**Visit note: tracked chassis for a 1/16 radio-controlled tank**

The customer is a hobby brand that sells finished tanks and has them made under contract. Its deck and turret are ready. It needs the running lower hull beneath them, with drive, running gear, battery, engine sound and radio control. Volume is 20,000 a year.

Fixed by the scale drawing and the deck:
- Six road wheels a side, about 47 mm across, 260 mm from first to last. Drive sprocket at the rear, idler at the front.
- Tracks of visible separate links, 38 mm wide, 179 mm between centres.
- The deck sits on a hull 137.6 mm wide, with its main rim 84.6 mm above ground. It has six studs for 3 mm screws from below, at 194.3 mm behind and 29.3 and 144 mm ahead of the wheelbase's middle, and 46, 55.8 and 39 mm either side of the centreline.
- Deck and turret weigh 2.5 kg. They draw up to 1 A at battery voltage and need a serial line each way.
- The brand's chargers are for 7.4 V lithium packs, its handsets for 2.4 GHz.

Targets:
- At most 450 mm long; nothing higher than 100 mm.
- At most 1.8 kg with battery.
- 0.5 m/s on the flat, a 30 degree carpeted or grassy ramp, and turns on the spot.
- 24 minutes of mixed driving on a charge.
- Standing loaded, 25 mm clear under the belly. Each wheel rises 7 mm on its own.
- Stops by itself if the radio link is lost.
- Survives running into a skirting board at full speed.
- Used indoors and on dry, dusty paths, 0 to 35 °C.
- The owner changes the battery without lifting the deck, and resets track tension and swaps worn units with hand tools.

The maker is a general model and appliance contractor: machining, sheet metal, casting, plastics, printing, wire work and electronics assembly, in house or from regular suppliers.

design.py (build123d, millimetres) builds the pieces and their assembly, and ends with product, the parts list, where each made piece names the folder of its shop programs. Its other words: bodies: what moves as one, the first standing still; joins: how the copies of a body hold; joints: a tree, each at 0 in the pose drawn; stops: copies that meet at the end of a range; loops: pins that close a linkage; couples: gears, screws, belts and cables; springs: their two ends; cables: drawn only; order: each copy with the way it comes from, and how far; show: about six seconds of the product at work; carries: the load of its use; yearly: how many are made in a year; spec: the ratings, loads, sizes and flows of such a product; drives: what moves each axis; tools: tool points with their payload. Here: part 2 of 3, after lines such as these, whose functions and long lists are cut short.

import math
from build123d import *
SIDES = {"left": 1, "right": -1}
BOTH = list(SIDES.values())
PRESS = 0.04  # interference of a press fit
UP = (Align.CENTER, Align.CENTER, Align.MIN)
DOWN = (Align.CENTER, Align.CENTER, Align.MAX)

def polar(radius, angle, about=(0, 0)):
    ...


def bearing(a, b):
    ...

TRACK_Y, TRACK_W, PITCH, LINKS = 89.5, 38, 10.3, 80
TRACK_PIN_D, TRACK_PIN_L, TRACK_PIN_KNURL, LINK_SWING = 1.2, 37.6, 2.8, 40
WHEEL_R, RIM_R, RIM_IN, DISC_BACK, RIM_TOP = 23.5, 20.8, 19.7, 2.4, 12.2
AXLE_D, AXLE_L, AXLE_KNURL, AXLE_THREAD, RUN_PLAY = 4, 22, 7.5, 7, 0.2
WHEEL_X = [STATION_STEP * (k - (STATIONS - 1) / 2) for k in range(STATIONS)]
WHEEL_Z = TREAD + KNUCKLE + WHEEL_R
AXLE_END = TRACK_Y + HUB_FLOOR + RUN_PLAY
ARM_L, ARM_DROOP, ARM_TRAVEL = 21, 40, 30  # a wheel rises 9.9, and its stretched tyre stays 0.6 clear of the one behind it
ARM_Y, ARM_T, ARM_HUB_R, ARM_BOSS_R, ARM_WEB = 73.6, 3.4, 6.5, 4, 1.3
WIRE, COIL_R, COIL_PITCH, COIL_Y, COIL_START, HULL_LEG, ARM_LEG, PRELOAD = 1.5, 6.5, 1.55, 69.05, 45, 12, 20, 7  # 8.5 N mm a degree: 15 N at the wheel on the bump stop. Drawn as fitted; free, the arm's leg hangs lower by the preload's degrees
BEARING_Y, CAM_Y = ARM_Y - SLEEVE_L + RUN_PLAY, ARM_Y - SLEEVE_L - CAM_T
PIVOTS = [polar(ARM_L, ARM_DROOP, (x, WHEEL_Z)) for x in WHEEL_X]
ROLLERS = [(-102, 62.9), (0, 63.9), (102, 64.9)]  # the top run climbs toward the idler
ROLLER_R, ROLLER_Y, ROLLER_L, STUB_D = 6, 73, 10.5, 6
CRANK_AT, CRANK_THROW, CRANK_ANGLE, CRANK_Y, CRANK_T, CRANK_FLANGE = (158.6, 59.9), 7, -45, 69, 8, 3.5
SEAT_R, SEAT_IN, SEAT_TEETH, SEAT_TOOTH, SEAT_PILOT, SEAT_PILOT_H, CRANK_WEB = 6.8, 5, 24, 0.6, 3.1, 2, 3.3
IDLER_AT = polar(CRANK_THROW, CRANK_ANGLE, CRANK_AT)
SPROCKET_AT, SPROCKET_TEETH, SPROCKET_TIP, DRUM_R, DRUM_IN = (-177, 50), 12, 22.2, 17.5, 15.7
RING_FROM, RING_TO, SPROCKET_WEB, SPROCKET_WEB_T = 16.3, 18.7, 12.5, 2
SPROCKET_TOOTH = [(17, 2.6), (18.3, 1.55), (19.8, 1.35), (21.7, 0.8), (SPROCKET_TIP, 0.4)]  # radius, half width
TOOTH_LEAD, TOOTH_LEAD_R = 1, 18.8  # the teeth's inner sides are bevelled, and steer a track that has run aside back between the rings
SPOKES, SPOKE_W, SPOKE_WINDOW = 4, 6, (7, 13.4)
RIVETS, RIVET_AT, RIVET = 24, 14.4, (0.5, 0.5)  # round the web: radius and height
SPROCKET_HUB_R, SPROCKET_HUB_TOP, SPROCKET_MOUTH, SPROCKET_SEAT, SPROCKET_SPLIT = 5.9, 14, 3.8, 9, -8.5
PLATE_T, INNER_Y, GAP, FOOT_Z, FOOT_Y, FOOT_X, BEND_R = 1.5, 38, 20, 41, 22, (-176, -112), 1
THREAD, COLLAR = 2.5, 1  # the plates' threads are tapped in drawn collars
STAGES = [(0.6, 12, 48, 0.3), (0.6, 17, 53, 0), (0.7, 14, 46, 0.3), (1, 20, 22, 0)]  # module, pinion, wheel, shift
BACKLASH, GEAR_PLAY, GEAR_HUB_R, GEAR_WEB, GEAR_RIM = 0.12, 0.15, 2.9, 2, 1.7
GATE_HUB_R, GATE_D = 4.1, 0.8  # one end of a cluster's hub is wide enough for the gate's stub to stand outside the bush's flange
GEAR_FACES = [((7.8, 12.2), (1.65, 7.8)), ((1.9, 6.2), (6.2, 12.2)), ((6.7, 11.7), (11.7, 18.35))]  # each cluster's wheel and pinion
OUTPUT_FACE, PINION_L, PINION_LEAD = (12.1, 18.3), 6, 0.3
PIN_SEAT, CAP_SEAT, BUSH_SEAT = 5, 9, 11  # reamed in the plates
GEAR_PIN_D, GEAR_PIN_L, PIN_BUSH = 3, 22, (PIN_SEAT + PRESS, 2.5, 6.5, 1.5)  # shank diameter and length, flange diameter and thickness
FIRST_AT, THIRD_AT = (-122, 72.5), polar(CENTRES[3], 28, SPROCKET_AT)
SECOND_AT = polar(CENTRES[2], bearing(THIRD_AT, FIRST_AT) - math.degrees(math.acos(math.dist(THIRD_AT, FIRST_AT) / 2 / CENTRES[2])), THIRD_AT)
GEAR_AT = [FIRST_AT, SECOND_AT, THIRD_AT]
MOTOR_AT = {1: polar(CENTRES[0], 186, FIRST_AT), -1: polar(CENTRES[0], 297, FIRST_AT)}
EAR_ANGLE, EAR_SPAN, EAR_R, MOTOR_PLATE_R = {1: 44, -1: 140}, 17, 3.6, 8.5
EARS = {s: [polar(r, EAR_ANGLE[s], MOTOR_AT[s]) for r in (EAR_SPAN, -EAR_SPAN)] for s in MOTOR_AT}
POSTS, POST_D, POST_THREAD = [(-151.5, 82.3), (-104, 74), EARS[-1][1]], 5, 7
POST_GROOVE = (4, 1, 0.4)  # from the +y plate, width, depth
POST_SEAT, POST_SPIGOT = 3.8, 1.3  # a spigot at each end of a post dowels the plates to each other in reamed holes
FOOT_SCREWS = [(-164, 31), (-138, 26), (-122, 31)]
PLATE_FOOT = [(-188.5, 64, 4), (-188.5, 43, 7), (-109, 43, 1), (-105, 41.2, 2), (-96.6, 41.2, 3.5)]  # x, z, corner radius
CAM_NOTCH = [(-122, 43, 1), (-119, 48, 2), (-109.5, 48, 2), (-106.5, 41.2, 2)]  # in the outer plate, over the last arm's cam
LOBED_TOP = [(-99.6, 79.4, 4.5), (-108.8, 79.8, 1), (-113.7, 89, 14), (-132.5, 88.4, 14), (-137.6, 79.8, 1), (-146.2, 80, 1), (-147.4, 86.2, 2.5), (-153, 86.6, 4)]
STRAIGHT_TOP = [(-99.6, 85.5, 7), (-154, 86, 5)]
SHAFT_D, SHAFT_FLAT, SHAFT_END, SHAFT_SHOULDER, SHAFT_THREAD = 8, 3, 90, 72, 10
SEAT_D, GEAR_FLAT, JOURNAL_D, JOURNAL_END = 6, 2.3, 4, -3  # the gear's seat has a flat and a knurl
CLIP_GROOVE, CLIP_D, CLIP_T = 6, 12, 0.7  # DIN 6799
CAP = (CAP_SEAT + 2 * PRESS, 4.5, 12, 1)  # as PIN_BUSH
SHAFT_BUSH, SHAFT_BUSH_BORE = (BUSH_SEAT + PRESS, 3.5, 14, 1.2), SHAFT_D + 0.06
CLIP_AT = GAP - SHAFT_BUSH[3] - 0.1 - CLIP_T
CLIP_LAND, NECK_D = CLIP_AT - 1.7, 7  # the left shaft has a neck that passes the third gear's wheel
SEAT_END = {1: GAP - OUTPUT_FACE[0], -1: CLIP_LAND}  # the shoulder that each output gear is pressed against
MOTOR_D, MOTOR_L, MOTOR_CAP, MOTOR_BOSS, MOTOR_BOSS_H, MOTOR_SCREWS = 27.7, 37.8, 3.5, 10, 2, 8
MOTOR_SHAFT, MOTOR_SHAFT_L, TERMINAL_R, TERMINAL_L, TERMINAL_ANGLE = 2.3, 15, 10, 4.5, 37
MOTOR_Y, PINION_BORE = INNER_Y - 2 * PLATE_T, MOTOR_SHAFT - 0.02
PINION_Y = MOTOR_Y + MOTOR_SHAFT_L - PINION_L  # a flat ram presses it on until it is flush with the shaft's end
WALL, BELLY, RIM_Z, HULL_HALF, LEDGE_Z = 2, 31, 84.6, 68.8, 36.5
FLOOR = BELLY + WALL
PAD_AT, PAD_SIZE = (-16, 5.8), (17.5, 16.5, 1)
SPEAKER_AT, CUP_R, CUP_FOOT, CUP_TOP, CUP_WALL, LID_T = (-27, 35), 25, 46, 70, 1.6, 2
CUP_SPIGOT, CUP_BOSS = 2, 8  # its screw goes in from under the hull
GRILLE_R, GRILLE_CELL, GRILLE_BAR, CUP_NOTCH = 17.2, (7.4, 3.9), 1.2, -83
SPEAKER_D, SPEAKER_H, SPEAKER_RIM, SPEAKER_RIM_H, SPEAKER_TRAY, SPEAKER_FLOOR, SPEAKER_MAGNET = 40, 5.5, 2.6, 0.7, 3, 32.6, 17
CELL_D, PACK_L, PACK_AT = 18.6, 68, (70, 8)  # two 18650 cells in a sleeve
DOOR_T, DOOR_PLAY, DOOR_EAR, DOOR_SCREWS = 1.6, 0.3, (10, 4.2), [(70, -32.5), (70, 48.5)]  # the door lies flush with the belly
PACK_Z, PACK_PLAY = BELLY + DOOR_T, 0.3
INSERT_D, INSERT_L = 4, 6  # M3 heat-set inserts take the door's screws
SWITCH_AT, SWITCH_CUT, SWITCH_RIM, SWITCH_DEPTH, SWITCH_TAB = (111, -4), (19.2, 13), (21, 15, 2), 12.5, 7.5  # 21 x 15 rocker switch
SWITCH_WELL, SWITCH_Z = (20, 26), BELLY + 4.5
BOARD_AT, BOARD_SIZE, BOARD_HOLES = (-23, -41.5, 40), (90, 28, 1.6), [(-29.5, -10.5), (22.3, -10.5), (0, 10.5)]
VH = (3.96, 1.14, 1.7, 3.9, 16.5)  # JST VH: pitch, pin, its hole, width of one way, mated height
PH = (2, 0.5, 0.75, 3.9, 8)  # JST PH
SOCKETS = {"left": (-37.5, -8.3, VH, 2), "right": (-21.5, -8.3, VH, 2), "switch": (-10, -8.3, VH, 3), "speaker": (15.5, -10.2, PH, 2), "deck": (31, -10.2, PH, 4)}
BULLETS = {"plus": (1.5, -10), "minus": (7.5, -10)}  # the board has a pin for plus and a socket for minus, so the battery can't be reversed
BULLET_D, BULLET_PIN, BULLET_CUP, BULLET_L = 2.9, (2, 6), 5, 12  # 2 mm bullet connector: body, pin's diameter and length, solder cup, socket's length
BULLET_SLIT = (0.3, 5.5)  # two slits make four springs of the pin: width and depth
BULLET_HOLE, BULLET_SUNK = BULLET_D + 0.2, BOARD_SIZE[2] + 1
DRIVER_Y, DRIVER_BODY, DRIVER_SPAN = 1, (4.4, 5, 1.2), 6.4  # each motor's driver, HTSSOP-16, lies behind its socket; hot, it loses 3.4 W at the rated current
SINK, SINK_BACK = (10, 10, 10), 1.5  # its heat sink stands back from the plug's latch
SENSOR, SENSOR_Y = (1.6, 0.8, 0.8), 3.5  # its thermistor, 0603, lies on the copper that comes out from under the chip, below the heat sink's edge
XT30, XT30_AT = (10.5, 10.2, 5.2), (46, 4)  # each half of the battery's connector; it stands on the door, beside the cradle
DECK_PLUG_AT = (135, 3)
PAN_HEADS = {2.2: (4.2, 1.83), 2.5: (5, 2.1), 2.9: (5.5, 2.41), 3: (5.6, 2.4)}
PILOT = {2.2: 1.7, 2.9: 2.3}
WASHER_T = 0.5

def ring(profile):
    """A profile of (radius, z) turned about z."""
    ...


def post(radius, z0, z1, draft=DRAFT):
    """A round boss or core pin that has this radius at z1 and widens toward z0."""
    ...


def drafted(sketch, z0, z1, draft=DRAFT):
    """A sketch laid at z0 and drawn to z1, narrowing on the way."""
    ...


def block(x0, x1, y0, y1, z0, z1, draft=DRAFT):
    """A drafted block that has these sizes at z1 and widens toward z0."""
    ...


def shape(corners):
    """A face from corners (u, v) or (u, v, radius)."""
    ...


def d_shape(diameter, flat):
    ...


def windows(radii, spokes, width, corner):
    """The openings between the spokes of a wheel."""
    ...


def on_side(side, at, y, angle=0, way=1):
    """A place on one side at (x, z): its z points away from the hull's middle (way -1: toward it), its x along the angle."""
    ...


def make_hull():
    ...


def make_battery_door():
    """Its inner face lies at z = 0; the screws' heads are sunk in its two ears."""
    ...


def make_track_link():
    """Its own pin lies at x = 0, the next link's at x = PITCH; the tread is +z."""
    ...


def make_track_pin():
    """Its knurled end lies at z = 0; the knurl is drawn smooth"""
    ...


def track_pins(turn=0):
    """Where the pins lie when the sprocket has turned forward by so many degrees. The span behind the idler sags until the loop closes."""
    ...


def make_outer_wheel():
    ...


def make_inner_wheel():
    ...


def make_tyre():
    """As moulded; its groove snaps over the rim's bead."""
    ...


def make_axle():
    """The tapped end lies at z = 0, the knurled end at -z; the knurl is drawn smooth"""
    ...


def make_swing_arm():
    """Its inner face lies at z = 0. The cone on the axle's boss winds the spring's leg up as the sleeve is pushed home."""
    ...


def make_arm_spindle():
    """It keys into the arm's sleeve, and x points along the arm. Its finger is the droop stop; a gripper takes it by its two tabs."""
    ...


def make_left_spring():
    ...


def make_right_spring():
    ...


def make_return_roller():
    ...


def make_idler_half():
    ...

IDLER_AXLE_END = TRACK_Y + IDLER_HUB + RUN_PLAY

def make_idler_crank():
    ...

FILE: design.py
def sprocket_half():
    """Drum, toothed ring and spoked web, measured from the track's middle."""
    with BuildPart() as half:
        add(ring([(DRUM_R - 0.2, DISC_BACK), (DRUM_R, RING_FROM + TOOTH_LEAD), (DRUM_R - 0.05, RING_TO), (DRUM_IN + 0.15, RING_TO), (DRUM_IN - 0.3, SPROCKET_WEB), (0, SPROCKET_WEB),
                  (0, SPROCKET_WEB - SPROCKET_WEB_T), (DRUM_IN - 0.3, SPROCKET_WEB - SPROCKET_WEB_T), (DRUM_IN - 0.1, DISC_BACK)]))
        with BuildSketch(Plane.XY.offset(RING_FROM)):
            with PolarLocations(0, SPROCKET_TEETH):
                add(shape([(r, -w) for r, w in SPROCKET_TOOTH] + SPROCKET_TOOTH[::-1]))
        extrude(amount=RING_TO - RING_FROM)
        add(ring([(TOOTH_LEAD_R, RING_FROM), (SPROCKET_TIP + 0.1, RING_FROM), (SPROCKET_TIP + 0.1, RING_FROM + TOOTH_LEAD)]), mode=Mode.SUBTRACT)
        extrude(Pos(0, 0, SPROCKET_WEB) * windows(SPOKE_WINDOW, SPOKES, SPOKE_W, 1.2), -SPROCKET_WEB_T, mode=Mode.SUBTRACT)
    return half.part


def shaft_socket(mouth, floor, draft=0.55):
    """A drafted D-shaped hole that fits the output shaft at its floor."""
    more = 0.03 + abs(floor - mouth) * math.tan(math.radians(draft))
    return drafted(d_shape(SHAFT_D + 2 * more, SHAFT_FLAT + more), mouth, floor, draft)


def make_outer_sprocket():
    floor = SHAFT_END - TRACK_Y
    with BuildPart() as sprocket:
        add(sprocket_half())
        with Locations((0, 0, SPROCKET_WEB)), PolarLocations(RIVET_AT, RIVETS):
            Cylinder(*RIVET, align=UP)
        add(ring([(0, SPROCKET_SPLIT), (SPROCKET_HUB_R - 0.2, SPROCKET_SPLIT), (SPROCKET_HUB_R, SPROCKET_WEB - 1), (SPROCKET_HUB_R + 0.3, SPROCKET_WEB), (SPROCKET_HUB_R, SPROCKET_HUB_TOP - 0.6),
                  (SPROCKET_MOUTH + 1, SPROCKET_HUB_TOP - 0.6), (SPROCKET_MOUTH + 0.9, SPROCKET_HUB_TOP), (0, SPROCKET_HUB_TOP)]))
        add(ring([(0, floor - 1), (1.65, floor - 1), (1.75, SPROCKET_SEAT), (SPROCKET_MOUTH - 0.1, SPROCKET_SEAT), (SPROCKET_MOUTH, SPROCKET_HUB_TOP), (0, SPROCKET_HUB_TOP)]), mode=Mode.SUBTRACT)
        add(shaft_socket(SPROCKET_SPLIT, floor), mode=Mode.SUBTRACT)
    return sprocket.part


def make_inner_sprocket():
    top = TRACK_Y - SHAFT_SHOULDER
    with BuildPart() as sprocket:
        add(sprocket_half())
        add(ring([(0, -SPROCKET_SPLIT), (SPROCKET_HUB_R + 0.2, -SPROCKET_SPLIT), (SPROCKET_HUB_R + 0.3, SPROCKET_WEB - 1), (SPROCKET_HUB_R + 0.15, top), (0, top)]))
        add([shaft_socket(mouth, SPROCKET_WEB - 1) for mouth in (-SPROCKET_SPLIT, top)], mode=Mode.SUBTRACT)
    return sprocket.part


# Gearboxes

def gear_outline(module, teeth, shift, backlash=BACKLASH / 2):
    """20 degree involute teeth; the first lies on +x."""
    angle = math.radians(20)
    pitch = module * teeth / 2
    base, tip, root = pitch * math.cos(angle), pitch + module * (1 + shift), pitch - module * (1.25 - shift)

    def half(radius):
        t = math.acos(min(base / radius, 1))
        return math.degrees((math.pi / 2 + 2 * shift * math.tan(angle) - backlash / module) / teeth + math.tan(angle) - angle - math.tan(t) + t)

    foot = max(base, root)
    flank = [foot, foot + 0.45 * (tip - foot), tip]
    edges = []
    for at in (k * 360 / teeth for k in range(teeth)):
        edges += [Edge.make_three_point_arc(*[polar(r, at + way * half(r)) for r in flank]) for way in (1, -1)]
        edges += [Edge.make_line(polar(root, at + way * half(foot)), polar(foot, at + way * half(foot))) for way in (1, -1) if foot > root]
        edges += [Edge.make_line(polar(tip, at - half(tip)), polar(tip, at + half(tip))), Edge.make_line(polar(root, at + half(foot)), polar(root, at + 360 / teeth - half(foot)))]
    return Face(Wire(edges))


def root_radius(module, teeth, shift):
    return module * (teeth / 2 - 1.25 + shift)


def recess(inner, outer, mouth, floor):
    """A drafted ring groove that cores a gear out."""
    return ring([(inner, mouth), (outer, mouth), (outer - 0.15, floor), (inner + 0.15, floor)])


def cluster_gear(k):
    """The wheel of stage k with the pinion of the next stage."""
    (module, _, teeth, shift), (next_module, next_teeth, _, next_shift) = STAGES[k], STAGES[k + 1]
    wheel, pinion = GEAR_FACES[k]
    middle, first, last = sum(wheel) / 2, PIN_BUSH[3] + GEAR_PLAY, GAP - PIN_BUSH[3] - GEAR_PLAY
    way = 1 if pinion[1] > wheel[1] else -1  # the side of the pinion
    back, front = wheel[::way]
    rim, core = root_radius(module, teeth, -shift) - GEAR_RIM, root_radius(next_module, next_teeth, next_shift) - GEAR_RIM
    with BuildPart() as gear:
        extrude(Pos(0, 0, wheel[0]) * gear_outline(module, teeth, -shift), wheel[1] - wheel[0], dir=(0, 0, 1))
        add(recess(GEAR_HUB_R + 0.1, rim, back, middle - way * GEAR_WEB / 2), mode=Mode.SUBTRACT)
        add(recess(next_module * (next_teeth / 2 + 1 + next_shift) + 0.4, rim, front, middle + way * GEAR_WEB / 2), mode=Mode.SUBTRACT)
        extrude(Pos(0, 0, pinion[0]) * gear_outline(next_module, next_teeth, next_shift), pinion[1] - pinion[0], dir=(0, 0, 1))
        if core - GEAR_HUB_R > 1.5:
            add(recess(GEAR_HUB_R, core, pinion[::way][1], middle + way * GEAR_WEB / 2), mode=Mode.SUBTRACT)
        add(post(GATE_HUB_R, middle, first, 0.6))
        add(post(GEAR_HUB_R - 0.2, middle, last, 0.6))
        Cylinder((GEAR_PIN_D + 0.15) / 2, GAP, align=UP, mode=Mode.SUBTRACT)
    return gear.part


def make_first_gear():
    return cluster_gear(0)


def make_second_gear():
    return cluster_gear(1)


def make_third_gear():
    return cluster_gear(2)


def make_output_gear():
    """The left shaft's shoulder meets the hub's full face, the right shaft's its sunken one."""
    module, _, teeth, shift = STAGES[3]
    hub, rim = SEAT_D / 2 + 2.3, root_radius(module, teeth, -shift) - GEAR_RIM
    with BuildPart() as gear:
        extrude(Pos(0, 0, OUTPUT_FACE[0]) * gear_outline(module, teeth, -shift), OUTPUT_FACE[1] - OUTPUT_FACE[0], dir=(0, 0, 1))
        add(recess(hub, rim, OUTPUT_FACE[0], SEAT_END[-1] - 2.4), mode=Mode.SUBTRACT)
        add(post(rim - 0.15, OUTPUT_FACE[1], SEAT_END[-1], 4), mode=Mode.SUBTRACT)
        extrude(d_shape(SEAT_D - 2 * PRESS, GEAR_FLAT), GAP, mode=Mode.SUBTRACT)
    return gear.part


def make_pinion():
    module, teeth, _, shift = STAGES[0]
    with BuildPart() as pinion:
        extrude(gear_outline(module, teeth, shift), PINION_L, dir=(0, 0, 1))
        Cylinder(PINION_BORE / 2, PINION_L, align=UP, mode=Mode.SUBTRACT)
        Cone(PINION_BORE / 2 + PINION_LEAD, PINION_BORE / 2, PINION_LEAD, align=UP, mode=Mode.SUBTRACT)
    return pinion.part


def shaft_steps(side):
    """Radius and z of an output shaft, from the inner plate outward to its full diameter."""
    journal, seat, shoulder = JOURNAL_D / 2, SEAT_D / 2, CAP[3] + 0.1
    neck = [(NECK_D / 2, SEAT_END[side]), (NECK_D / 2, CLIP_LAND)] if SEAT_END[side] < CLIP_LAND else []
    return [(journal - 0.3, JOURNAL_END), (journal, JOURNAL_END + 0.3), (journal, shoulder), (seat - 0.3, shoulder), (seat, shoulder + 0.3), (seat, SEAT_END[side]), *neck, (SHAFT_D / 2, CLIP_LAND)]


def output_shaft(side):
    r, end = SHAFT_D / 2, SHAFT_END - INNER_Y
    with BuildPart() as shaft:
        add(ring([(0, JOURNAL_END), *shaft_steps(side), (r, CLIP_AT - 0.05), (CLIP_GROOVE / 2, CLIP_AT - 0.05), (CLIP_GROOVE / 2, CLIP_AT + CLIP_T), (r, CLIP_AT + CLIP_T), (r, end - 0.4), (r - 0.4, end),
                  (1.5, end), (1.5, end - SHAFT_THREAD), (1.25, end - SHAFT_THREAD), (1.25, end - SHAFT_THREAD - 2), (0, end - SHAFT_THREAD - 2.75)]))
        with Locations((GEAR_FLAT, 0, 0)):
            Box(2, SHAFT_D, SEAT_END[side], align=(Align.MIN, Align.CENTER, Align.MIN), mode=Mode.SUBTRACT)
        with Locations((SHAFT_FLAT, 0, SHAFT_SHOULDER - INNER_Y)):
            Box(2, SHAFT_D, end, align=(Align.MIN, Align.CENTER, Align.MIN), mode=Mode.SUBTRACT)
    return shaft.part


def make_left_output_shaft():
    return output_shaft(1)


def make_right_output_shaft():
    return output_shaft(-1)


def bush_profile(sizes, bore, depth, lead=0.25):
    """A blind bush with an oil hole in its end: its flange stands on the plate at z = 0, its shank points to -z."""
    d, length, flange, thick = sizes
    outside = [(d / 2 - lead, -length), (d / 2, lead - length), (d / 2, 0), (flange / 2, 0), (flange / 2, thick), (bore / 2 + lead, thick), (bore / 2, thick - lead)]
    return outside + [(bore / 2, thick - depth), (0.75, thick - depth), (0.75, -length)]


PIN_BUSH_PROFILE = bush_profile(PIN_BUSH, GEAR_PIN_D + 0.05, PIN_BUSH[3] + (GEAR_PIN_L - GAP) / 2 + 0.1)


def make_pin_bush():
    with BuildPart() as bush:
        add(ring(PIN_BUSH_PROFILE))
    return bush.part


def make_shaft_cap():
    with BuildPart() as cap:
        add(ring(bush_profile(CAP, JOURNAL_D + 0.15, CAP[3] - JOURNAL_END + 0.3, 0.4)))
    return cap.part


def make_shaft_bush():
    """Its chamfers end in narrow lands, which keep the punches' edges strong."""
    (d, length, flange, thick), bore, lead, land = SHAFT_BUSH, SHAFT_BUSH_BORE / 2, 0.2, 0.2
    with BuildPart() as bush:
        add(ring([(bore, -length), (d / 2 - land - lead, -length), (d / 2 - land, lead - length), (d / 2, lead - length), (d / 2, 0), (flange / 2, 0), (flange / 2, thick),
                  (bore + land + lead, thick), (bore + land, thick - lead), (bore, thick - lead)]))
    return bush.part


def post_end():
    """Radius and z of a post's spigot and shoulder."""
    spigot = (POST_SEAT - 0.03) / 2
    return [(spigot - 0.2, -POST_SPIGOT), (spigot, 0.2 - POST_SPIGOT), (spigot, 0), (POST_D / 2, 0)]


def make_post():
    at, width, depth = POST_GROOVE
    half = [(1.025, POST_THREAD - POST_SPIGOT), (1.25, POST_THREAD - POST_SPIGOT), (1.25, -POST_SPIGOT), *post_end()]
    with BuildPart() as spacer:
        add(ring(half + [(radius, GAP - z) for radius, z in half[::-1]]))
        add(ring([(POST_D / 2 - depth, at), (POST_D, at), (POST_D, at + width), (POST_D / 2 - depth, at + width)]), mode=Mode.SUBTRACT)
    return spacer.part


def plate_outline(side=0):
    """Corners of the outer plate (side 0) or of an inner plate's upright part."""
    foot = PLATE_FOOT if side else PLATE_FOOT[:2] + CAM_NOTCH + PLATE_FOOT[-1:]
    return foot + (STRAIGHT_TOP if side > 0 else LOBED_TOP)


def plate_holes(side=0):
    """Place, diameter and kind of the round holes in a plate."""
    holes = [(SPROCKET_AT, CAP_SEAT if side else BUSH_SEAT, "seat"), *[(at, PIN_SEAT, "seat") for at in GEAR_AT], *[(at, POST_SEAT, "seat") for at in POSTS]]
    return holes + [(at, THREAD, "thread") for at in EARS.get(side, []) if at not in POSTS]


def make_outer_plate():
    with BuildPart() as plate:
        with BuildSketch():
            add(shape(plate_outline()))
            for at, d, _ in plate_holes():
                with Locations(at):
                    Circle(d / 2, mode=Mode.SUBTRACT)
        extrude(amount=PLATE_T, dir=(0, 0, 1))
    return plate.part


MOTOR_SLOT = (12, MOTOR_BOSS + 0.2)  # passes the pinion and the heads of the motor's screws


def inner_plate(side):
    """Drawn in x and height, with its gear side on z = 0; the foot points to the hull's middle."""
    reach = side * (INNER_Y - FOOT_Y)
    with BuildPart() as plate:
        with BuildSketch():
            add(shape(plate_outline(side)))
            with Locations(MOTOR_AT[side]):
                SlotCenterToCenter(*MOTOR_SLOT, rotation=EAR_ANGLE[side], mode=Mode.SUBTRACT)
        extrude(amount=PLATE_T, dir=(0, 0, side))
        for at, d, kind in plate_holes(side):
            with Locations(at):
                if kind == "thread":
                    Cylinder((d + PLATE_T) / 2, 2 * COLLAR)
                Cylinder(d / 2, 4 * PLATE_T, mode=Mode.SUBTRACT)
        with BuildSketch(Plane.YZ.offset(FOOT_X[0])):
            top = PLATE_FOOT[1][1]
            add(shape([(top, 0), (FOOT_Z - PLATE_T, 0, BEND_R + PLATE_T), (FOOT_Z - PLATE_T, reach), (FOOT_Z, reach), (FOOT_Z, side * PLATE_T, BEND_R), (top, side * PLATE_T)]))
        extrude(amount=FOOT_X[1] - FOOT_X[0], dir=(1, 0, 0))
        with Locations(*[Location((x, FOOT_Z, side * (INNER_Y - y)), (90, 0, 0)) for x, y in FOOT_SCREWS]):
            Cylinder((THREAD + PLATE_T) / 2, 2 * COLLAR)
            Cylinder(THREAD / 2, 4, mode=Mode.SUBTRACT)
    return plate.part


def make_left_plate():
    return inner_plate(1)


def make_right_plate():
    return inner_plate(-1)


MOTOR_PLATE = [(way * x, way * y, r) for way in (1, -1) for x, y, r in ((EAR_SPAN + EAR_R, -3, 3), (EAR_SPAN + EAR_R, 3, 3), (0, MOTOR_PLATE_R, 8))]
MOTOR_PLATE_HOLES = [(0, MOTOR_BOSS + 0.1), *[(way * x, 2.7) for x in (MOTOR_SCREWS, EAR_SPAN) for way in (1, -1)]]


def make_motor_plate():
    with BuildPart() as plate:
        with BuildSketch():
            add(shape(MOTOR_PLATE))
            for x, d in MOTOR_PLATE_HOLES:
                with Locations((x, 0)):
                    Circle(d / 2, mode=Mode.SUBTRACT)
        extrude(amount=PLATE_T, dir=(0, 0, 1))
    return plate.part


# Speaker cup and pad

def make_speaker_cup():
    high, seat = CUP_TOP - CUP_FOOT, CUP_TOP - CUP_FOOT - SPEAKER_RIM_H - 0.5
    with BuildPart() as cup:
        add(ring([(0, 0), (CUP_R - 1.2, 0), (CUP_R - 0.5, 0.7), (CUP_R, high), (CUP_R - CUP_WALL, high), (CUP_R - CUP_WALL - 0.5, CUP_WALL), (0, CUP_WALL)]))
        add([post(3.05, 0, -CUP_SPIGOT), post(3, 0, CUP_BOSS)])
        add(post(PILOT[2.9] / 2 - 0.05, -CUP_SPIGOT, CUP_BOSS - 1.5, 0.5), mode=Mode.SUBTRACT)
        with PolarLocations(0, 4, start_angle=45):  # ribs that centre and carry the speaker's rim
            add(block(SPEAKER_D / 2 - 1.8, CUP_R - 1.2, -0.5, 0.5, 1, seat, 0.6))
            add(block(SPEAKER_D / 2 + 0.15, CUP_R - 1.2, -0.5, 0.5, seat, high))
        with Locations(Location((*polar(CUP_R, CUP_NOTCH), high), (0, 0, CUP_NOTCH))):  # notch for the leads
            add(block(-3, 3, -1.5, 1.5, 1, -4.5, 3), mode=Mode.SUBTRACT)
    return cup.part


def make_speaker_grille():
    with BuildPart() as lid:
        Cylinder(CUP_R, LID_T, align=UP)
        chamfer(lid.edges().group_by(Axis.Z)[-1], 0.3)
        with BuildSketch():  # a broken lip locates it in the cup
            Circle(CUP_R - CUP_WALL - 0.1)
            Circle(CUP_R - CUP_WALL - 1.3, mode=Mode.SUBTRACT)
            with PolarLocations(CUP_R - 2, 4, start_angle=45):
                Rectangle(6, 2, mode=Mode.SUBTRACT)
        extrude(amount=-1.2)
        with BuildSketch() as cells:
            with GridLocations(*GRILLE_CELL, 5, 9):
                Rectangle(GRILLE_CELL[0] - GRILLE_BAR, GRILLE_CELL[1] - GRILLE_BAR)
            Circle(GRILLE_R, mode=Mode.INTERSECT)
        extrude([cell for cell in cells.faces() if cell.area > 3], LID_T, dir=(0, 0, 1), mode=Mode.SUBTRACT)
    return lid.part


def make_foam_pad():
    with BuildPart() as pad:
        with BuildSketch():
            RectangleRounded(*PAD_SIZE[:2], 1)
        extrude(amount=PAD_SIZE[2])
    return pad.part


def make_control_board():
    with BuildPart() as board:
        with BuildSketch():
            Rectangle(*BOARD_SIZE[:2])
            with Locations(*BOARD_HOLES):
                Circle(1.25, mode=Mode.SUBTRACT)
            with Locations(*BULLETS.values()):
                Circle(BULLET_HOLE / 2, mode=Mode.SUBTRACT)
            for x, y, (pitch, _, hole, _, _), ways in SOCKETS.values():
                with Locations((x, y)), GridLocations(pitch, 0, ways, 1):
                    Circle(hole / 2, mode=Mode.SUBTRACT)
        extrude(amount=BOARD_SIZE[2])
    return board.part


# Bought parts

def make_screw(d, length):
    """Pan head with a cross recess; a tapping screw is pointed."""
    head, high = PAN_HEADS[d]
    tip = [(0.1 * d, -length), (d / 2, 0.8 * d - length)] if d in PILOT else [(0.38 * d, -length), (d / 2, 0.12 * d - length)]
    with BuildPart() as screw:
        add(ring([(0, -length), *tip, (d / 2, 0), (head / 2, 0), (head / 2, 0.45 * high), (0.43 * head, 0.8 * high), (0.3 * head, high), (0, high)]))
        with BuildSketch(Plane.XY.offset(high)):
            Rectangle(0.5 * head, 0.12 * head)
            Rectangle(0.12 * head, 0.5 * head)
        extrude(amount=-0.55 * high, mode=Mode.SUBTRACT)
    return screw.part


def make_washer(bore, outside):
    with BuildPart() as washer:
        Cylinder(outside / 2, WASHER_T, align=UP)
        Cylinder(bore / 2, WASHER_T, align=UP, mode=Mode.SUBTRACT)
    return washer.part


def make_insert():
    with BuildPart() as insert:
        Cylinder(INSERT_D / 2, INSERT_L, align=DOWN)
        Cylinder(1.5, INSERT_L, align=DOWN, mode=Mode.SUBTRACT)
    return insert.part


def make_gear_pin():
    with BuildPart() as pin:
        Cylinder(GEAR_PIN_D / 2, GEAR_PIN_L, align=UP)
        chamfer(pin.edges().filter_by(GeomType.CIRCLE), 0.3)
    return pin.part


def make_clip():
    with BuildPart() as clip:
        with BuildSketch():
            Circle(CLIP_D / 2)
            Circle(CLIP_GROOVE / 2, mode=Mode.SUBTRACT)
            Rectangle(CLIP_D, 0.85 * CLIP_GROOVE, align=(Align.MIN, Align.CENTER), mode=Mode.SUBTRACT)
        extrude(amount=CLIP_T)
    return clip.part


def make_motor_can():
    with BuildPart() as can:
        Cylinder(MOTOR_D / 2, MOTOR_L - MOTOR_CAP, align=DOWN)
        fillet(can.edges().group_by(Axis.Z)[-1], 0.9)
        Cylinder(MOTOR_BOSS / 2, MOTOR_BOSS_H, align=UP)
        Cylinder(MOTOR_SHAFT / 2 + 0.02, 2 * MOTOR_L, mode=Mode.SUBTRACT)
        with Locations((MOTOR_SCREWS, 0, 0), (-MOTOR_SCREWS, 0, 0)):
            Cylinder(1.25, 4, align=DOWN, mode=Mode.SUBTRACT)
        for angle in (TERMINAL_ANGLE, TERMINAL_ANGLE + 180):  # cooling slots by the brushes, and the magnets' stakes
            with BuildSketch(Plane.YZ.rotated((0, 0, angle + 12)).offset(MOTOR_D / 2)):
                with Locations((0, 8 - MOTOR_L)):
                    SlotOverall(9, 2.6)
                with Locations((0, -15)):
                    Rectangle(2, 2)
            extrude(amount=-2, mode=Mode.SUBTRACT)
    return can.part


def make_motor_end_cap():
    r, back = MOTOR_D / 2, -MOTOR_L
    with BuildPart() as cap:
        add(ring([(MOTOR_SHAFT / 2 + 0.02, back + MOTOR_CAP), (r, back + MOTOR_CAP), (r, back + 0.4), (r - 0.4, back), (r - 2.4, back), (r - 2.6, back + 1), (4.6, back + 1), (4.2, back - 1.6), (MOTOR_SHAFT / 2 + 0.02, back - 1.6)]))
        with Locations((0, 0, back)), PolarLocations(r, 2, start_angle=TERMINAL_ANGLE + 90):
            Box(2.4, 3.5, 2 * MOTOR_CAP, mode=Mode.SUBTRACT)
    return cap.part


def make_motor_terminals():
    with BuildPart() as terminals:
        with Locations((0, 0, 1 - MOTOR_L)), PolarLocations(TERMINAL_R, 2, start_angle=TERMINAL_ANGLE):
            Box(0.5, 2.8, TERMINAL_L + 1, align=DOWN)
            with Locations((0, 0, -TERMINAL_L)):
                Sphere(1.5)  # solder
    return terminals.part


def make_motor_capacitors():
    """Two 100 nF discs, each from a terminal to the can."""
    z = -MOTOR_L - 2.5
    with BuildPart() as capacitors:
        for way in (1, -1):
            disc = Vector(*polar(7.6, TERMINAL_ANGLE + 90 + way * 42), z)
            with Locations(disc):
                Cylinder(2.4, 1.8)
            for end in (Vector(*polar(TERMINAL_R, TERMINAL_ANGLE + 90 + way * 80), z - 0.6), Vector(*polar(MOTOR_D / 2 - 0.6, TERMINAL_ANGLE + 90 + way * 3), z + 1.8)):
                with Locations(Plane(disc, z_dir=end - disc)):
                    Cylinder(0.3, (end - disc).length, align=UP)
        fillet([edge for edge in capacitors.edges().filter_by(GeomType.CIRCLE) if abs(edge.radius - 2.4) < 0.01 and edge.center().Z < z - 0.8], 0.2)
    return capacitors.part


def make_motor_shaft():
    with BuildPart() as shaft:
        with Locations((0, 0, MOTOR_SHAFT_L)):
            Cylinder(MOTOR_SHAFT / 2, MOTOR_SHAFT_L + MOTOR_L + 2.4, align=DOWN)
        chamfer(shaft.edges().filter_by(GeomType.CIRCLE), 0.2)
    return shaft.part


def make_speaker_basket():
    a, b, g = SPEAKER_D / 2 - SPEAKER_RIM - 0.8, SPEAKER_FLOOR / 2, -SPEAKER_RIM_H
    with BuildPart() as basket:
        add(ring([(0, -SPEAKER_TRAY), (b, -SPEAKER_TRAY), (a, g), (SPEAKER_D / 2, g), (SPEAKER_D / 2, g - 0.5), (a + 0.5, g - 0.5), (b + 0.4, -SPEAKER_TRAY - 0.5), (0, -SPEAKER_TRAY - 0.5)]))
        with PolarLocations((SPEAKER_MAGNET + SPEAKER_FLOOR) / 4, 6):
            Cylinder(1.75, 20, mode=Mode.SUBTRACT)
        with Locations((0, 0, -SPEAKER_H)):
            Cylinder(SPEAKER_MAGNET / 2, SPEAKER_H - SPEAKER_TRAY, align=UP)
        with Locations((0, -(SPEAKER_FLOOR + SPEAKER_MAGNET) / 4, -SPEAKER_TRAY - 0.5)):
            Box(6.5, 7, 0.8, align=DOWN)  # solder pads
    return basket.part


def make_speaker_cone():
    edge, g, low = SPEAKER_D / 2 - SPEAKER_RIM, -SPEAKER_RIM_H, 0.6 - SPEAKER_TRAY
    curve = [(edge, g), (edge - 0.8, g), (edge - 2.2, g + 0.2), (edge - 3.6, g), (9, low), (6, low + 1), (3, low + 1.5), (0, low + 1.65)]
    with BuildPart() as cone:
        add(ring(curve + [(r, z + 0.25) for r, z in curve[::-1]]))
    return cone.part


def make_speaker_gasket():
    with BuildPart() as gasket:
        Cylinder(SPEAKER_D / 2, SPEAKER_RIM_H, align=DOWN)
        Cylinder(SPEAKER_D / 2 - SPEAKER_RIM, SPEAKER_RIM_H, align=DOWN, mode=Mode.SUBTRACT)
    return gasket.part


def make_battery():
    with BuildPart() as pack:
        with BuildSketch(Plane.XZ):
            SlotCenterToCenter(CELL_D, CELL_D)
        extrude(amount=PACK_L / 2, both=True)
        fillet(pack.faces().filter_by(Axis.Y).edges(), 1.5)
    return pack.part


def make_switch_housing():
    with BuildPart() as housing:
        Box(*SWITCH_RIM, align=UP)
        fillet(housing.edges().filter_by(Axis.Z), 1)
        chamfer(housing.faces().sort_by(Axis.Z)[-1].edges(), 0.5)
        Box(SWITCH_CUT[0] - 0.3, SWITCH_CUT[1] - 0.3, SWITCH_DEPTH, align=DOWN)
        with BuildSketch(Plane.XZ):  # snap wedges
            end = SWITCH_CUT[0] / 2 - 0.2
            Polygon((end, -0.8), (end + 0.75, -2.9), (end, -0.65 * SWITCH_DEPTH), align=None)
            mirror(about=Plane.YZ)
        extrude(amount=0.22 * SWITCH_CUT[1], both=True)
        with Locations((0, 0, -4.6)):
            Box(SWITCH_CUT[0] - 2.3, SWITCH_CUT[1] - 1.7, 10, align=UP, mode=Mode.SUBTRACT)
        with Locations(Location((0, 0, SWITCH_RIM[2] / 2), (90, 0, 0))):
            Cylinder(0.65, SWITCH_CUT[1] - 0.8, mode=Mode.SUBTRACT)
        with Locations((0, 0, -SWITCH_DEPTH), (7, 0, -SWITCH_DEPTH)):
            Box(0.8, 4.8, SWITCH_TAB, align=DOWN)
    return housing.part


def make_switch_rocker():
    r, top = SWITCH_CUT[0] / 2 - 1.3, SWITCH_RIM[2] / 2 + 0.3
    with BuildPart() as rocker:
        with BuildSketch(Plane.XZ):
            with Locations(Location((0, SWITCH_RIM[2] / 2), 10)):
                Circle(r)
                Polygon((0, top), (-r, top + 0.18 * r), (-r, -2), (r, -2), (r, top + 0.18 * r), align=None, mode=Mode.INTERSECT)
        extrude(amount=SWITCH_CUT[1] / 2 - 1, both=True)
        with Locations(Location((0, 0, SWITCH_RIM[2] / 2), (90, 0, 0))):
            Cylinder(0.6, SWITCH_CUT[1] - 0.9)
    return rocker.part


def make_power_socket(ways):  # JST VH header
    pitch, pin, _, single, _ = VH
    width = single + pitch * (ways - 1)
    with BuildPart() as socket:
        with Locations((0, -1.4)):
            Box(width, 6.8, 3.2, align=UP)
        with BuildSketch(Plane.YZ):  # the wall that keys and latches the plug
            add(shape([(2, 0), (3, 0), (3, 7.2), (3.7, 7.2), (3, 9.4), (2, 9.4)]))
        extrude(amount=2.7, both=True)
        with Locations((0, 0, -3.7)), GridLocations(pitch, 0, ways, 1):
            Box(pin, pin, 14.6, align=UP)
    return socket.part

def make_power_plug(ways):  # JST VHR
    pitch, pin, _, single, high = VH
    width = single + pitch * (ways - 1)
    with BuildPart() as plug:
        with Locations((0, -1.4, 3.2)):
            Box(width, 6.7, high - 3.2, align=UP)
        with BuildSketch(Plane.YZ):  # latch
            add(shape([(1.9, 11), (3.8, 11), (3.8, 7.15), (3.3, 7.15), (3.9, 5.6), (4.7, 5.6), (5.6, 15), (4.6, 15), (4, 12), (1.9, 12)]))
        extrude(amount=2, both=True)
        with GridLocations(pitch, 0, ways, 1):
            Box(pin, pin, 11.2, align=UP, mode=Mode.SUBTRACT)
    return plug.part


def make_signal_socket(ways):  # JST PH header
    pitch, pin, _, single, _ = PH
    width = single + pitch * (ways - 1)
    with BuildPart() as socket:
        with Locations((0, -0.55)):
            Box(width, 4.5, 6, align=UP)
            with Locations((0, 0, 1.2)):
                Box(width - 1.2, 3.3, 6, align=UP, mode=Mode.SUBTRACT)
                Box(1.1, 3, 6, align=(Align.CENTER, Align.MIN, Align.MIN), mode=Mode.SUBTRACT)  # keyway
        with Locations((0, 0, -3.4)), GridLocations(pitch, 0, ways, 1):
            Box(pin, pin, 8.4, align=UP)
    return socket.part


def make_signal_plug(ways):  # JST PHR
    pitch, pin, _, single, high = PH
    width = single + pitch * (ways - 1)
    with BuildPart() as plug:
        with Locations((0, -0.55, 1.2)):
            Box(width - 1.2 + PRESS, 3.3, high - 1.2, align=UP)
            Box(1, 2.25, high - 1.2, align=(Align.CENTER, Align.MIN, Align.MIN))
        with Locations((0, -0.55, high)):
            Box(width, 4.5, 1.2, align=DOWN)
        with GridLocations(pitch, 0, ways, 1):
            Box(pin, pin, 5.2, align=UP, mode=Mode.SUBTRACT)
    return plug.part


def make_bullet_pin():
    """Its solder cup's mouth lies at z = 0. On the lead it has a heat-shrink sleeve"""
    r, (d, length) = BULLET_D / 2, BULLET_PIN
    with BuildPart() as pin:
        add(ring([(1, 0), (r, 0), (r, BULLET_CUP), (d / 2, BULLET_CUP), (d / 2, BULLET_CUP + length - 0.6), (d / 2 - 0.5, BULLET_CUP + length), (0, BULLET_CUP + length), (0, BULLET_CUP - 1.5), (1, BULLET_CUP - 1.5)]))
        with Locations(*[Location((0, 0, BULLET_CUP + length), angle) for angle in (0, 90)]):
            Box(BULLET_D, *BULLET_SLIT, align=DOWN, mode=Mode.SUBTRACT)
    return pin.part


def make_bullet_socket():
    r, (d, length) = BULLET_D / 2, BULLET_PIN
    bore, floor = (d - PRESS) / 2, BULLET_L - length - 0.5
    with BuildPart() as socket:
        add(ring([(1, 0), (r, 0), (r, BULLET_L), (bore + 0.2, BULLET_L), (bore, BULLET_L - 0.3), (bore, floor), (0, floor), (0, BULLET_CUP - 1.5), (1, BULLET_CUP - 1.5)]))
    return socket.part


def make_motor_driver():
    with BuildPart() as chip:
        Box(*DRIVER_BODY, align=UP)
        with GridLocations(0, 0.65, 1, 8):
            Box(DRIVER_SPAN, 0.25, 0.15, align=UP)
    return chip.part


def make_driver_sensor():
    with BuildPart() as sensor:
        Box(*SENSOR, align=UP)
    return sensor.part


def make_driver_sink():
    with BuildPart() as sink:
        Box(*SINK, align=UP)
        with Locations((0, 0, 1.2)), GridLocations(SINK[0] / 3.4, 0, 3, 1):
            Box(SINK[0] / 5.6, *SINK[1:], align=UP, mode=Mode.SUBTRACT)
    return sink.part


def make_battery_connector():  # XT30 pair as mated
    length, width, high = XT30
    with BuildPart() as pair:
        with BuildSketch(Plane.YZ):
            add(shape([(-high / 2, 0, 0.5), (high / 2, 0, 0.5), (high / 2, width, 2), (-high / 2, width, 2)]))
        extrude(amount=length, both=True)
    return pair.part


# Places

def gear_angles(side):
    """How far the pinion and the three clusters stand turned, so that their teeth mesh with the output gear's."""
    centres, angles = [MOTOR_AT[side], *GEAR_AT, SPROCKET_AT], [0]
    for k in (3, 2, 1, 0):
        (_, small, large, _), toward = STAGES[k], bearing(centres[k + 1], centres[k])
        angles.insert(0, toward + 180 + 180 / small - (angles[0] - toward) * large / small)
    return angles


def in_gearbox(side, at, angle=0, depth=0):
    """A place between the plates, measured from the one on the +y side."""
    return on_side(-1, at, depth - (INNER_Y + GAP if side > 0 else -INNER_Y), angle)


def motor_place(side, y=MOTOR_Y):
    return on_side(side, MOTOR_AT[side], y, EAR_ANGLE[side])


PINS = track_pins()
HEADINGS = [bearing(PINS[k], PINS[(k + 1) % LINKS]) for k in range(LINKS)]
WHEELS = [(side, (x, WHEEL_Z)) for side in BOTH for x in WHEEL_X]
ARMS = [(side, at) for side in BOTH for at in PIVOTS]
STUBS = [(side, at) for side in BOTH for at in ROLLERS]
SPEAKER_PLACE = Location((*SPEAKER_AT, CUP_TOP))
SWITCH_PLACE = Plane((*SWITCH_AT, SWITCH_Z), x_dir=(0, -1, 0), z_dir=(0, 0, -1)).location
BELOW = (180, 0, 0)
BOARD_TOP = Location(BOARD_AT) * Pos(0, 0, BOARD_SIZE[2])
SOCKET_PLACES = {name: BOARD_TOP * Pos(x, y) for name, (x, y, _, _) in SOCKETS.items()}
DRIVER_PLACES = [BOARD_TOP * Pos(SOCKETS[name][0], DRIVER_Y) for name in SIDES]
BULLET_FEET = {pole: BOARD_TOP * Pos(*at, -BULLET_SUNK) for pole, at in BULLETS.items()}
BULLET_TOPS = {pole: foot * Location((0, 0, BULLET_CUP + BULLET_L), BELOW) for pole, foot in BULLET_FEET.items()}

if __name__ == "__main__":
    link, track_pin, tyre, axle = make_track_link(), make_track_pin(), make_tyre(), make_axle()
    outer_wheel, inner_wheel, swing_arm, spindle = make_outer_wheel(), make_inner_wheel(), make_swing_arm(), make_arm_spindle()
    left_spring, right_spring, roller, idler, crank = make_left_spring(), make_right_spring(), make_return_roller(), make_idler_half(), make_idler_crank()
    outer_sprocket, inner_sprocket, pinion, output_gear = make_outer_sprocket(), make_inner_sprocket(), make_pinion(), make_output_gear()
    first_gear, second_gear, third_gear, gear_pin, pin_bush = make_first_gear(), make_second_gear(), make_third_gear(), make_gear_pin(), make_pin_bush()
    outer_plate, motor_plate, spacer, cap, shaft_bush, clip = make_outer_plate(), make_motor_plate(), make_post(), make_shaft_cap(), make_shaft_bush(), make_clip()
    can, end_cap, terminals, capacitors, motor_shaft = make_motor_can(), make_motor_end_cap(), make_motor_terminals(), make_motor_capacitors(), make_motor_shaft()
    m25x4, m25x5, m25x6, m3x8, m3x16 = [make_screw(*size) for size in ((2.5, 4), (2.5, 5), (2.5, 6), (3, 8), (3, 16))]
    small_tapper, arm_screw, tapper, crank_screw = [make_screw(*size) for size in ((2.2, 6.5), (2.2, 16), (2.9, 9.5), (2.9, 13))]
    power_socket, power_plug, deck_plug, bullet_pin, bullet_socket, insert = make_power_socket(2), make_power_plug(2), make_signal_plug(4), make_bullet_pin(), make_bullet_socket(), make_insert()
    driver, driver_sensor, driver_sink = make_motor_driver(), make_driver_sensor(), make_driver_sink()
    axle_washer, roller_washer = make_washer(2.7, 6), make_washer(3.2, 7)
    axle_ends = [(side, at, AXLE_END) for side, at in WHEELS] + [(side, IDLER_AT, IDLER_AXLE_END) for side in BOTH]
    assembly = Compound(children=[
        Location() * make_hull(),  # Hull-1
        Location((0, 0, PACK_Z)) * make_battery_door(),  # Battery door-1
        *[Location((x, y, BELLY + DOOR_EAR[1]), BELOW) * insert for x, y in DOOR_SCREWS],  # Door insert
        *[Location((x, y, BELLY + DOOR_EAR[1] - DOOR_T), BELOW) * m3x8 for x, y in DOOR_SCREWS],  # Door screw
        Location((*PACK_AT, PACK_Z + CELL_D / 2)) * make_battery(),  # Battery-1
        *[on_side(-1, at, -side * TRACK_Y, heading) * Rot(90, 0, 0) * link for side in BOTH for at, heading in zip(PINS, HEADINGS)],  # Track link
        *[on_side(side, at, TRACK_Y + TRACK_PIN_L / 2) * track_pin for side in BOTH for at in PINS[1:] + PINS[:1]],  # Track pin
        *[on_side(side, at, CAM_Y, 180 + ARM_DROOP) * spindle for side, at in ARMS],  # Arm spindle
        *[on_side(1, at, COIL_Y) * left_spring for at in PIVOTS],  # Left spring
        *[on_side(-1, at, COIL_Y) * right_spring for at in PIVOTS],  # Right spring
        *[on_side(side, at, ARM_Y, 180 + ARM_DROOP) * swing_arm for side, at in ARMS],  # Swing arm
        *[on_side(side, at, ARM_Y + ARM_WEB) * arm_screw for side, at in ARMS],  # Arm screw
        *[on_side(side, at, y) * axle for side, at, y in axle_ends],  # Axle
        *[on_side(side, at, y) * axle_washer for side, at, y in axle_ends],  # Axle washer
        *[on_side(side, at, y + WASHER_T) * m25x6 for side, at, y in axle_ends],  # Axle screw
        *[on_side(side, at, TRACK_Y) * outer_wheel for side, at in WHEELS],  # Outer wheel
        *[on_side(side, at, TRACK_Y, way=-1) * inner_wheel for side, at in WHEELS],  # Inner wheel
        *[on_side(side, at, TRACK_Y, way=way) * tyre for side, at in WHEELS for way in (1, -1)],  # Tyre
        *[on_side(side, at, ROLLER_Y) * roller for side, at in STUBS],  # Return roller
        *[on_side(side, at, ROLLER_Y + ROLLER_L + RUN_PLAY) * roller_washer for side, at in STUBS],  # Roller washer
        *[on_side(side, at, ROLLER_Y + ROLLER_L + RUN_PLAY + WASHER_T) * small_tapper for side, at in STUBS],  # Roller screw
        *[on_side(side, CRANK_AT, CRANK_Y, CRANK_ANGLE) * crank for side in BOTH],  # Idler crank
        *[on_side(side, CRANK_AT, CRANK_Y + SEAT_PILOT_H + CRANK_WEB) * crank_screw for side in BOTH],  # Crank screw
        *[on_side(side, IDLER_AT, TRACK_Y, CRANK_ANGLE + 30, way) * idler for side in BOTH for way in (1, -1)],  # Idler half
        *[on_side(side, SPROCKET_AT, TRACK_Y) * outer_sprocket for side in BOTH],  # Outer sprocket
        *[on_side(side, SPROCKET_AT, TRACK_Y, way=-1) * inner_sprocket for side in BOTH],  # Inner sprocket
        *[on_side(side, SPROCKET_AT, TRACK_Y + SPROCKET_SEAT) * m3x16 for side in BOTH],  # Sprocket screw
        on_side(1, SPROCKET_AT, INNER_Y) * make_left_output_shaft(),  # Left output shaft-1
        on_side(-1, SPROCKET_AT, INNER_Y) * make_right_output_shaft(),  # Right output shaft-1
        *[on_side(side, SPROCKET_AT, INNER_Y + CLIP_AT, -60) * clip for side in BOTH],  # Shaft clip
        *[in_gearbox(side, SPROCKET_AT) * output_gear for side in BOTH],  # Output gear
        *[in_gearbox(side, THIRD_AT, gear_angles(side)[3]) * third_gear for side in BOTH],  # Third gear
        *[in_gearbox(side, SECOND_AT, gear_angles(side)[2]) * second_gear for side in BOTH],  # Second gear
        *[in_gearbox(side, FIRST_AT, gear_angles(side)[1]) * first_gear for side in BOTH],  # First gear
        *[on_side(side, MOTOR_AT[side], PINION_Y, gear_angles(side)[0]) * pinion for side in BOTH],  # Pinion
        *[on_side(side, at, INNER_Y + (GAP - GEAR_PIN_L) / 2) * gear_pin for side in BOTH for at in GEAR_AT],  # Gear pin
        *[on_side(side, at, y, way=way) * pin_bush for side in BOTH for y, way in ((INNER_Y, 1), (INNER_Y + GAP, -1)) for at in GEAR_AT],  # Pin bush
        *[on_side(side, SPROCKET_AT, INNER_Y) * cap for side in BOTH],  # Shaft cap
        *[on_side(side, SPROCKET_AT, INNER_Y + GAP, way=-1) * shaft_bush for side in BOTH],  # Shaft bush
        on_side(-1, (0, 0), -INNER_Y) * make_left_plate(),  # Left plate-1
        on_side(-1, (0, 0), INNER_Y) * make_right_plate(),  # Right plate-1
        *[on_side(-1, (0, 0), y) * outer_plate for y in (-INNER_Y - GAP - PLATE_T, INNER_Y + GAP)],  # Outer plate
        *[in_gearbox(side, at) * spacer for side in BOTH for at in POSTS],  # Post
        *[on_side(side, at, INNER_Y + GAP + PLATE_T) * m25x6 for side in BOTH for at in POSTS],  # Outer post screw
        *[on_side(side, at, MOTOR_Y if at in EARS[side] else INNER_Y - PLATE_T, way=-1) * m25x6 for side in BOTH for at in POSTS],  # Inner post screw
        *[Location((x, side * y, FOOT_Z - PLATE_T - WALL), BELOW) * m25x5 for side in BOTH for x, y in FOOT_SCREWS],  # Foot screw
        *[motor_place(side) * motor_plate for side in BOTH],  # Motor plate
        *[on_side(side, at, MOTOR_Y, way=-1) * m25x4 for side in BOTH for at in EARS[side] if at not in POSTS],  # Ear screw
        *[motor_place(side) * Pos(way * MOTOR_SCREWS, 0, PLATE_T) * m25x4 for side in BOTH for way in (1, -1)],  # Motor screw
        *[motor_place(side) * can for side in BOTH],  # Motor can
        *[motor_place(side) * end_cap for side in BOTH],  # Motor end cap
        *[motor_place(side) * terminals for side in BOTH],  # Motor terminals
        *[motor_place(side) * capacitors for side in BOTH],  # Motor capacitors
        *[motor_place(side) * motor_shaft for side in BOTH],  # Motor shaft
        Location((*SPEAKER_AT, CUP_FOOT)) * make_speaker_cup(),  # Speaker cup-1
        Location((*SPEAKER_AT, CUP_FOOT - CUP_SPIGOT - WALL), BELOW) * tapper,  # Cup screw-1
        SPEAKER_PLACE * make_speaker_basket(),  # Speaker basket-1
        SPEAKER_PLACE * make_speaker_cone(),  # Speaker cone-1
        SPEAKER_PLACE * make_speaker_gasket(),  # Speaker gasket-1
        SPEAKER_PLACE * make_speaker_grille(),  # Speaker grille-1
        Location((*PAD_AT, FLOOR)) * make_foam_pad(),  # Foam pad-1
        SWITCH_PLACE * make_switch_housing(),  # Switch housing-1
        SWITCH_PLACE * make_switch_rocker(),  # Switch rocker-1
        Location(BOARD_AT) * make_control_board(),  # Control board-1
        *[BOARD_TOP * Pos(x, y) * small_tapper for x, y in BOARD_HOLES],  # Board screw
        *[place * driver for place in DRIVER_PLACES],  # Motor driver
        *[place * Pos(0, SENSOR_Y) * driver_sensor for place in DRIVER_PLACES],  # Driver sensor
        *[place * Pos(0, SINK_BACK, DRIVER_BODY[2]) * driver_sink for place in DRIVER_PLACES],  # Driver sink
        *[SOCKET_PLACES[name] * power_socket for name in SIDES],  # Power socket
        *[SOCKET_PLACES[name] * power_plug for name in SIDES],  # Power plug
        SOCKET_PLACES["switch"] * make_power_socket(3),  # Switch socket-1
        SOCKET_PLACES["switch"] * make_power_plug(3),  # Switch plug-1
        SOCKET_PLACES["speaker"] * make_signal_socket(2),  # Signal socket-1
        SOCKET_PLACES["speaker"] * make_signal_plug(2),  # Signal plug-1
        SOCKET_PLACES["deck"] * make_signal_socket(4),  # Deck socket-1
        *[place * deck_plug for place in (SOCKET_PLACES["deck"], Location((*DECK_PLUG_AT, FLOOR + 1.7), (90, 0, 180)))],  # Deck plug
        *[place * bullet_pin for place in (BULLET_FEET["plus"], BULLET_TOPS["minus"])],  # Bullet pin
        *[place * bullet_socket for place in (BULLET_FEET["minus"], BULLET_TOPS["plus"])],  # Bullet socket
        Location((*XT30_AT, PACK_Z), 90) * make_battery_connector(),  # Battery connector-1
    ])

# The product

OLIVE, YELLOW, BLACK = "#857d60 plastic", "#ecd27a plastic", "#2b2c30 plastic"
MOTOR, SPEAKER = "small brushed DC motor 380, 7.2 V, 15000 rpm, with suppression capacitors", "small loudspeaker 40 x 5.5, 8 ohm, 1 W"
SWITCH = "rectangular rocker switch 21 x 15, cut-out 19.2 x 13, 1-pole, 10 A"
PLATE_STEEL, SHAFT_STEEL, POM, NYLON = "steel DC01", "free-cutting steel 11SMnPb30", "acetal (POM)", "PA6"


def made(name, material, finish, **more):
    return {name: {"folder": name.lower().replace(" ", "_"), "material": material, "finish": finish, **more}}


def tapped(d, pitch, start, end):
    return {"male": False, "d": d, "pitch": pitch, "from": start, "to": end}


pieces = {
    **made("Hull", "ABS", OLIVE), **made("Battery door", "ABS", OLIVE),
    **made("Track link", POM, "#55555a plastic"), **made("Track pin", "cold-heading steel C10C", "zinc steel"),
    **made("Outer wheel", "ABS", OLIVE), **made("Inner wheel", "ABS", OLIVE), **made("Tyre", "rubber NR", "#2e2e33 rubber"),
    **made("Axle", "cold-heading steel C10C", "zinc steel"), **made("Swing arm", POM, OLIVE), **made("Arm spindle", POM, "#7d7766 plastic"),
    **made("Left spring", "spring steel", "blackened steel"), **made("Right spring", "spring steel", "blackened steel"),
    **made("Return roller", POM, OLIVE), **made("Idler half", "ABS", OLIVE), **made("Idler crank", POM, OLIVE),
    **made("Outer sprocket", "ABS", OLIVE), **made("Inner sprocket", "ABS", OLIVE),
    **made("Left output shaft", SHAFT_STEEL, "zinc steel"), **made("Right output shaft", SHAFT_STEEL, "zinc steel"), **made("Pinion", "brass C360", "brass"),
    **made("First gear", NYLON, YELLOW), **made("Second gear", POM, "#efe2b0 plastic"), **made("Third gear", NYLON, YELLOW), **made("Output gear", POM, YELLOW),
    **made("Pin bush", "brass C360", "brass"), **made("Shaft cap", POM, "#e6e0cc plastic"), **made("Shaft bush", "sintered bronze", "bronze"), **made("Post", "brass C360", "brass"),
    **made("Left plate", PLATE_STEEL, "zinc steel"), **made("Right plate", PLATE_STEEL, "zinc steel"), **made("Outer plate", PLATE_STEEL, "zinc steel"), **made("Motor plate", PLATE_STEEL, "zinc steel"),
    **made("Speaker cup", "ABS", BLACK), **made("Speaker grille", "ABS", "#4a4b52 plastic"), **made("Foam pad", "foam", "#e8e4de foam"), **made("Control board", "FR4", "green"),
    "Motor can": {"bought": MOTOR, "material": "steel", "finish": "zinc steel", "grams": 64, "threads": [tapped(2.5, 0.45, [x, 0, 0], [x, 0, -4]) for x in (MOTOR_SCREWS, -MOTOR_SCREWS)]},
    "Motor end cap": {"bought": MOTOR, "material": "PA6", "finish": "black plastic", "grams": 4},
    "Motor terminals": {"bought": MOTOR, "material": "brass", "finish": "tin", "grams": 0.3},
    "Motor capacitors": {"bought": MOTOR, "material": "ceramic", "finish": "#d9903a paint", "grams": 0.2},
    "Motor shaft": {"bought": MOTOR, "material": "steel", "finish": "steel", "grams": 1.8},
    "Speaker basket": {"bought": SPEAKER, "material": "zinc steel", "finish": "zinc steel", "grams": 10.3},
    "Speaker cone": {"bought": SPEAKER, "material": "paper or polyester film", "finish": "silver", "grams": 0.3, "flexible": True},
    "Speaker gasket": {"bought": SPEAKER, "material": "grey board", "finish": "black", "grams": 0.2},
    "Switch housing": {"bought": SWITCH, "material": "pa66", "finish": "black plastic", "grams": 3},
    "Switch rocker": {"bought": SWITCH, "material": "pa66", "finish": "black plastic", "grams": 1},
    "Battery": {"bought": "lithium-ion pack 2S 18650, 7.4 V, 1800 mAh, 20 A, with protection and balancing board and thermistor", "material": "cells in a PVC sleeve", "finish": "#2f62b5 plastic", "grams": 92},
    **{f"{name} socket": {"bought": f"JST B{ways}P-VH header, {ways} pins, 10 A", "material": "PA66", "finish": "white plastic", "grams": grams} for name, ways, grams in (("Power", 2, 0.6), ("Switch", 3, 0.9))},
    **{f"{name} plug": {"bought": f"JST VHR-{ways}N latching plug with crimp contacts, 10 A", "material": "PA66", "finish": "white plastic", "grams": grams} for name, ways, grams in (("Power", 2, 0.8), ("Switch", 3, 1))},
    **{f"{name} socket": {"bought": f"JST B{ways}B-PH header, {ways} pins, 2 A", "material": "PA66", "finish": "white plastic", "grams": grams} for name, ways, grams in (("Signal", 2, 0.15), ("Deck", 4, 0.3))},
    **{f"{name} plug": {"bought": f"JST PHR-{ways} plug with crimp contacts, 2 A", "material": "PA66", "finish": "white plastic", "grams": grams} for name, ways, grams in (("Signal", 2, 0.15), ("Deck", 4, 0.3))},
    **{f"Bullet {kind}": {"bought": f"2 mm gold bullet connector, {kind}, 20 A", "material": "brass", "finish": "gold", "grams": 0.35} for kind in ("pin", "socket")},
    "Motor driver": {"bought": "DRV8874 H-bridge motor driver chip, 6 A, HTSSOP-16", "material": "epoxy", "finish": "black plastic", "grams": 0.06},
    "Driver sensor": {"bought": "NTC thermistor 10 kohm, 0603", "material": "ceramic", "finish": "black", "grams": 0.005},
    "Driver sink": {"bought": "stick-on heat sink 10 x 10 x 10, black anodised, with thermal tape", "material": "aluminium 6063-T6", "finish": "black", "grams": 1.4},
    "Battery connector": {"bought": "XT30 plug and socket, 15 A", "material": "PA66", "finish": "yellow plastic", "grams": 2},
    "Gear pin": {"bought": "ISO2338 3x22"}, "Shaft clip": {"bought": "DIN6799 6"}, "Door insert": {"bought": "INSERT M3x6"},
    # Every ISO7045 screw but the door's is bought with a locking patch on its thread
    "Axle washer": {"bought": "ISO7089 M2.5", "finish": "blackened steel"}, "Axle screw": {"bought": "ISO7045 M2.5x6", "finish": "blackened steel"}, "Roller washer": {"bought": "ISO7089 M3"},
    "Sprocket screw": {"bought": "ISO7045 M3x16", "finish": "blackened steel"}, "Foot screw": {"bought": "ISO7045 M2.5x5"}, "Door screw": {"bought": "ISO7045 M3x8"},
    **{name: {"bought": "ISO7045 M2.5x6"} for name in ("Outer post screw", "Inner post screw")},
    **{name: {"bought": "ISO7045 M2.5x4"} for name in ("Ear screw", "Motor screw")},
    **{name: {"bought": "TAPPING 2.2x6.5"} for name in ("Roller screw", "Board screw")},
    "Arm screw": {"bought": "TAPPING 2.2x16"}, "Crank screw": {"bought": "TAPPING 2.9x13"}, "Cup screw": {"bought": "TAPPING 2.9x9.5"},
}

ACROSS = [0, 1, 0]  # turning about it drives forward


def copies(name, count, first=1):
    return [f"{name}-{k}" for k in range(first, first + count)]


def spot(side, at, y):
    return [at[0], side * y, at[1]]


def hinge(name, on, side, at, y, **more):
    return {"name": name, "type": "hinge", "on": on, "moves": name, "at": spot(side, at, y), "axis": ACROSS, **more}


def fold(pins, k):
    """How far the track bends inward at pin k."""
    return (bearing(pins[k % LINKS], pins[(k + 1) % LINKS]) - bearing(pins[(k - 1) % LINKS], pins[k % LINKS]) + 180) % 360 - 180


JOINING = LINKS // 2  # the pin that closes the track
CHAIN = [(k, k - 1, k, -1) for k in range(1, JOINING)] + [(k, k + 1, k + 1, 1) for k in range(-1, -JOINING - 1, -1)]  # link, the link it hangs on, their pin, sense
bodies, joints, joins, stops, couples, loops, springs, drives = {"hull": []}, [], [], [], [], [], [], []
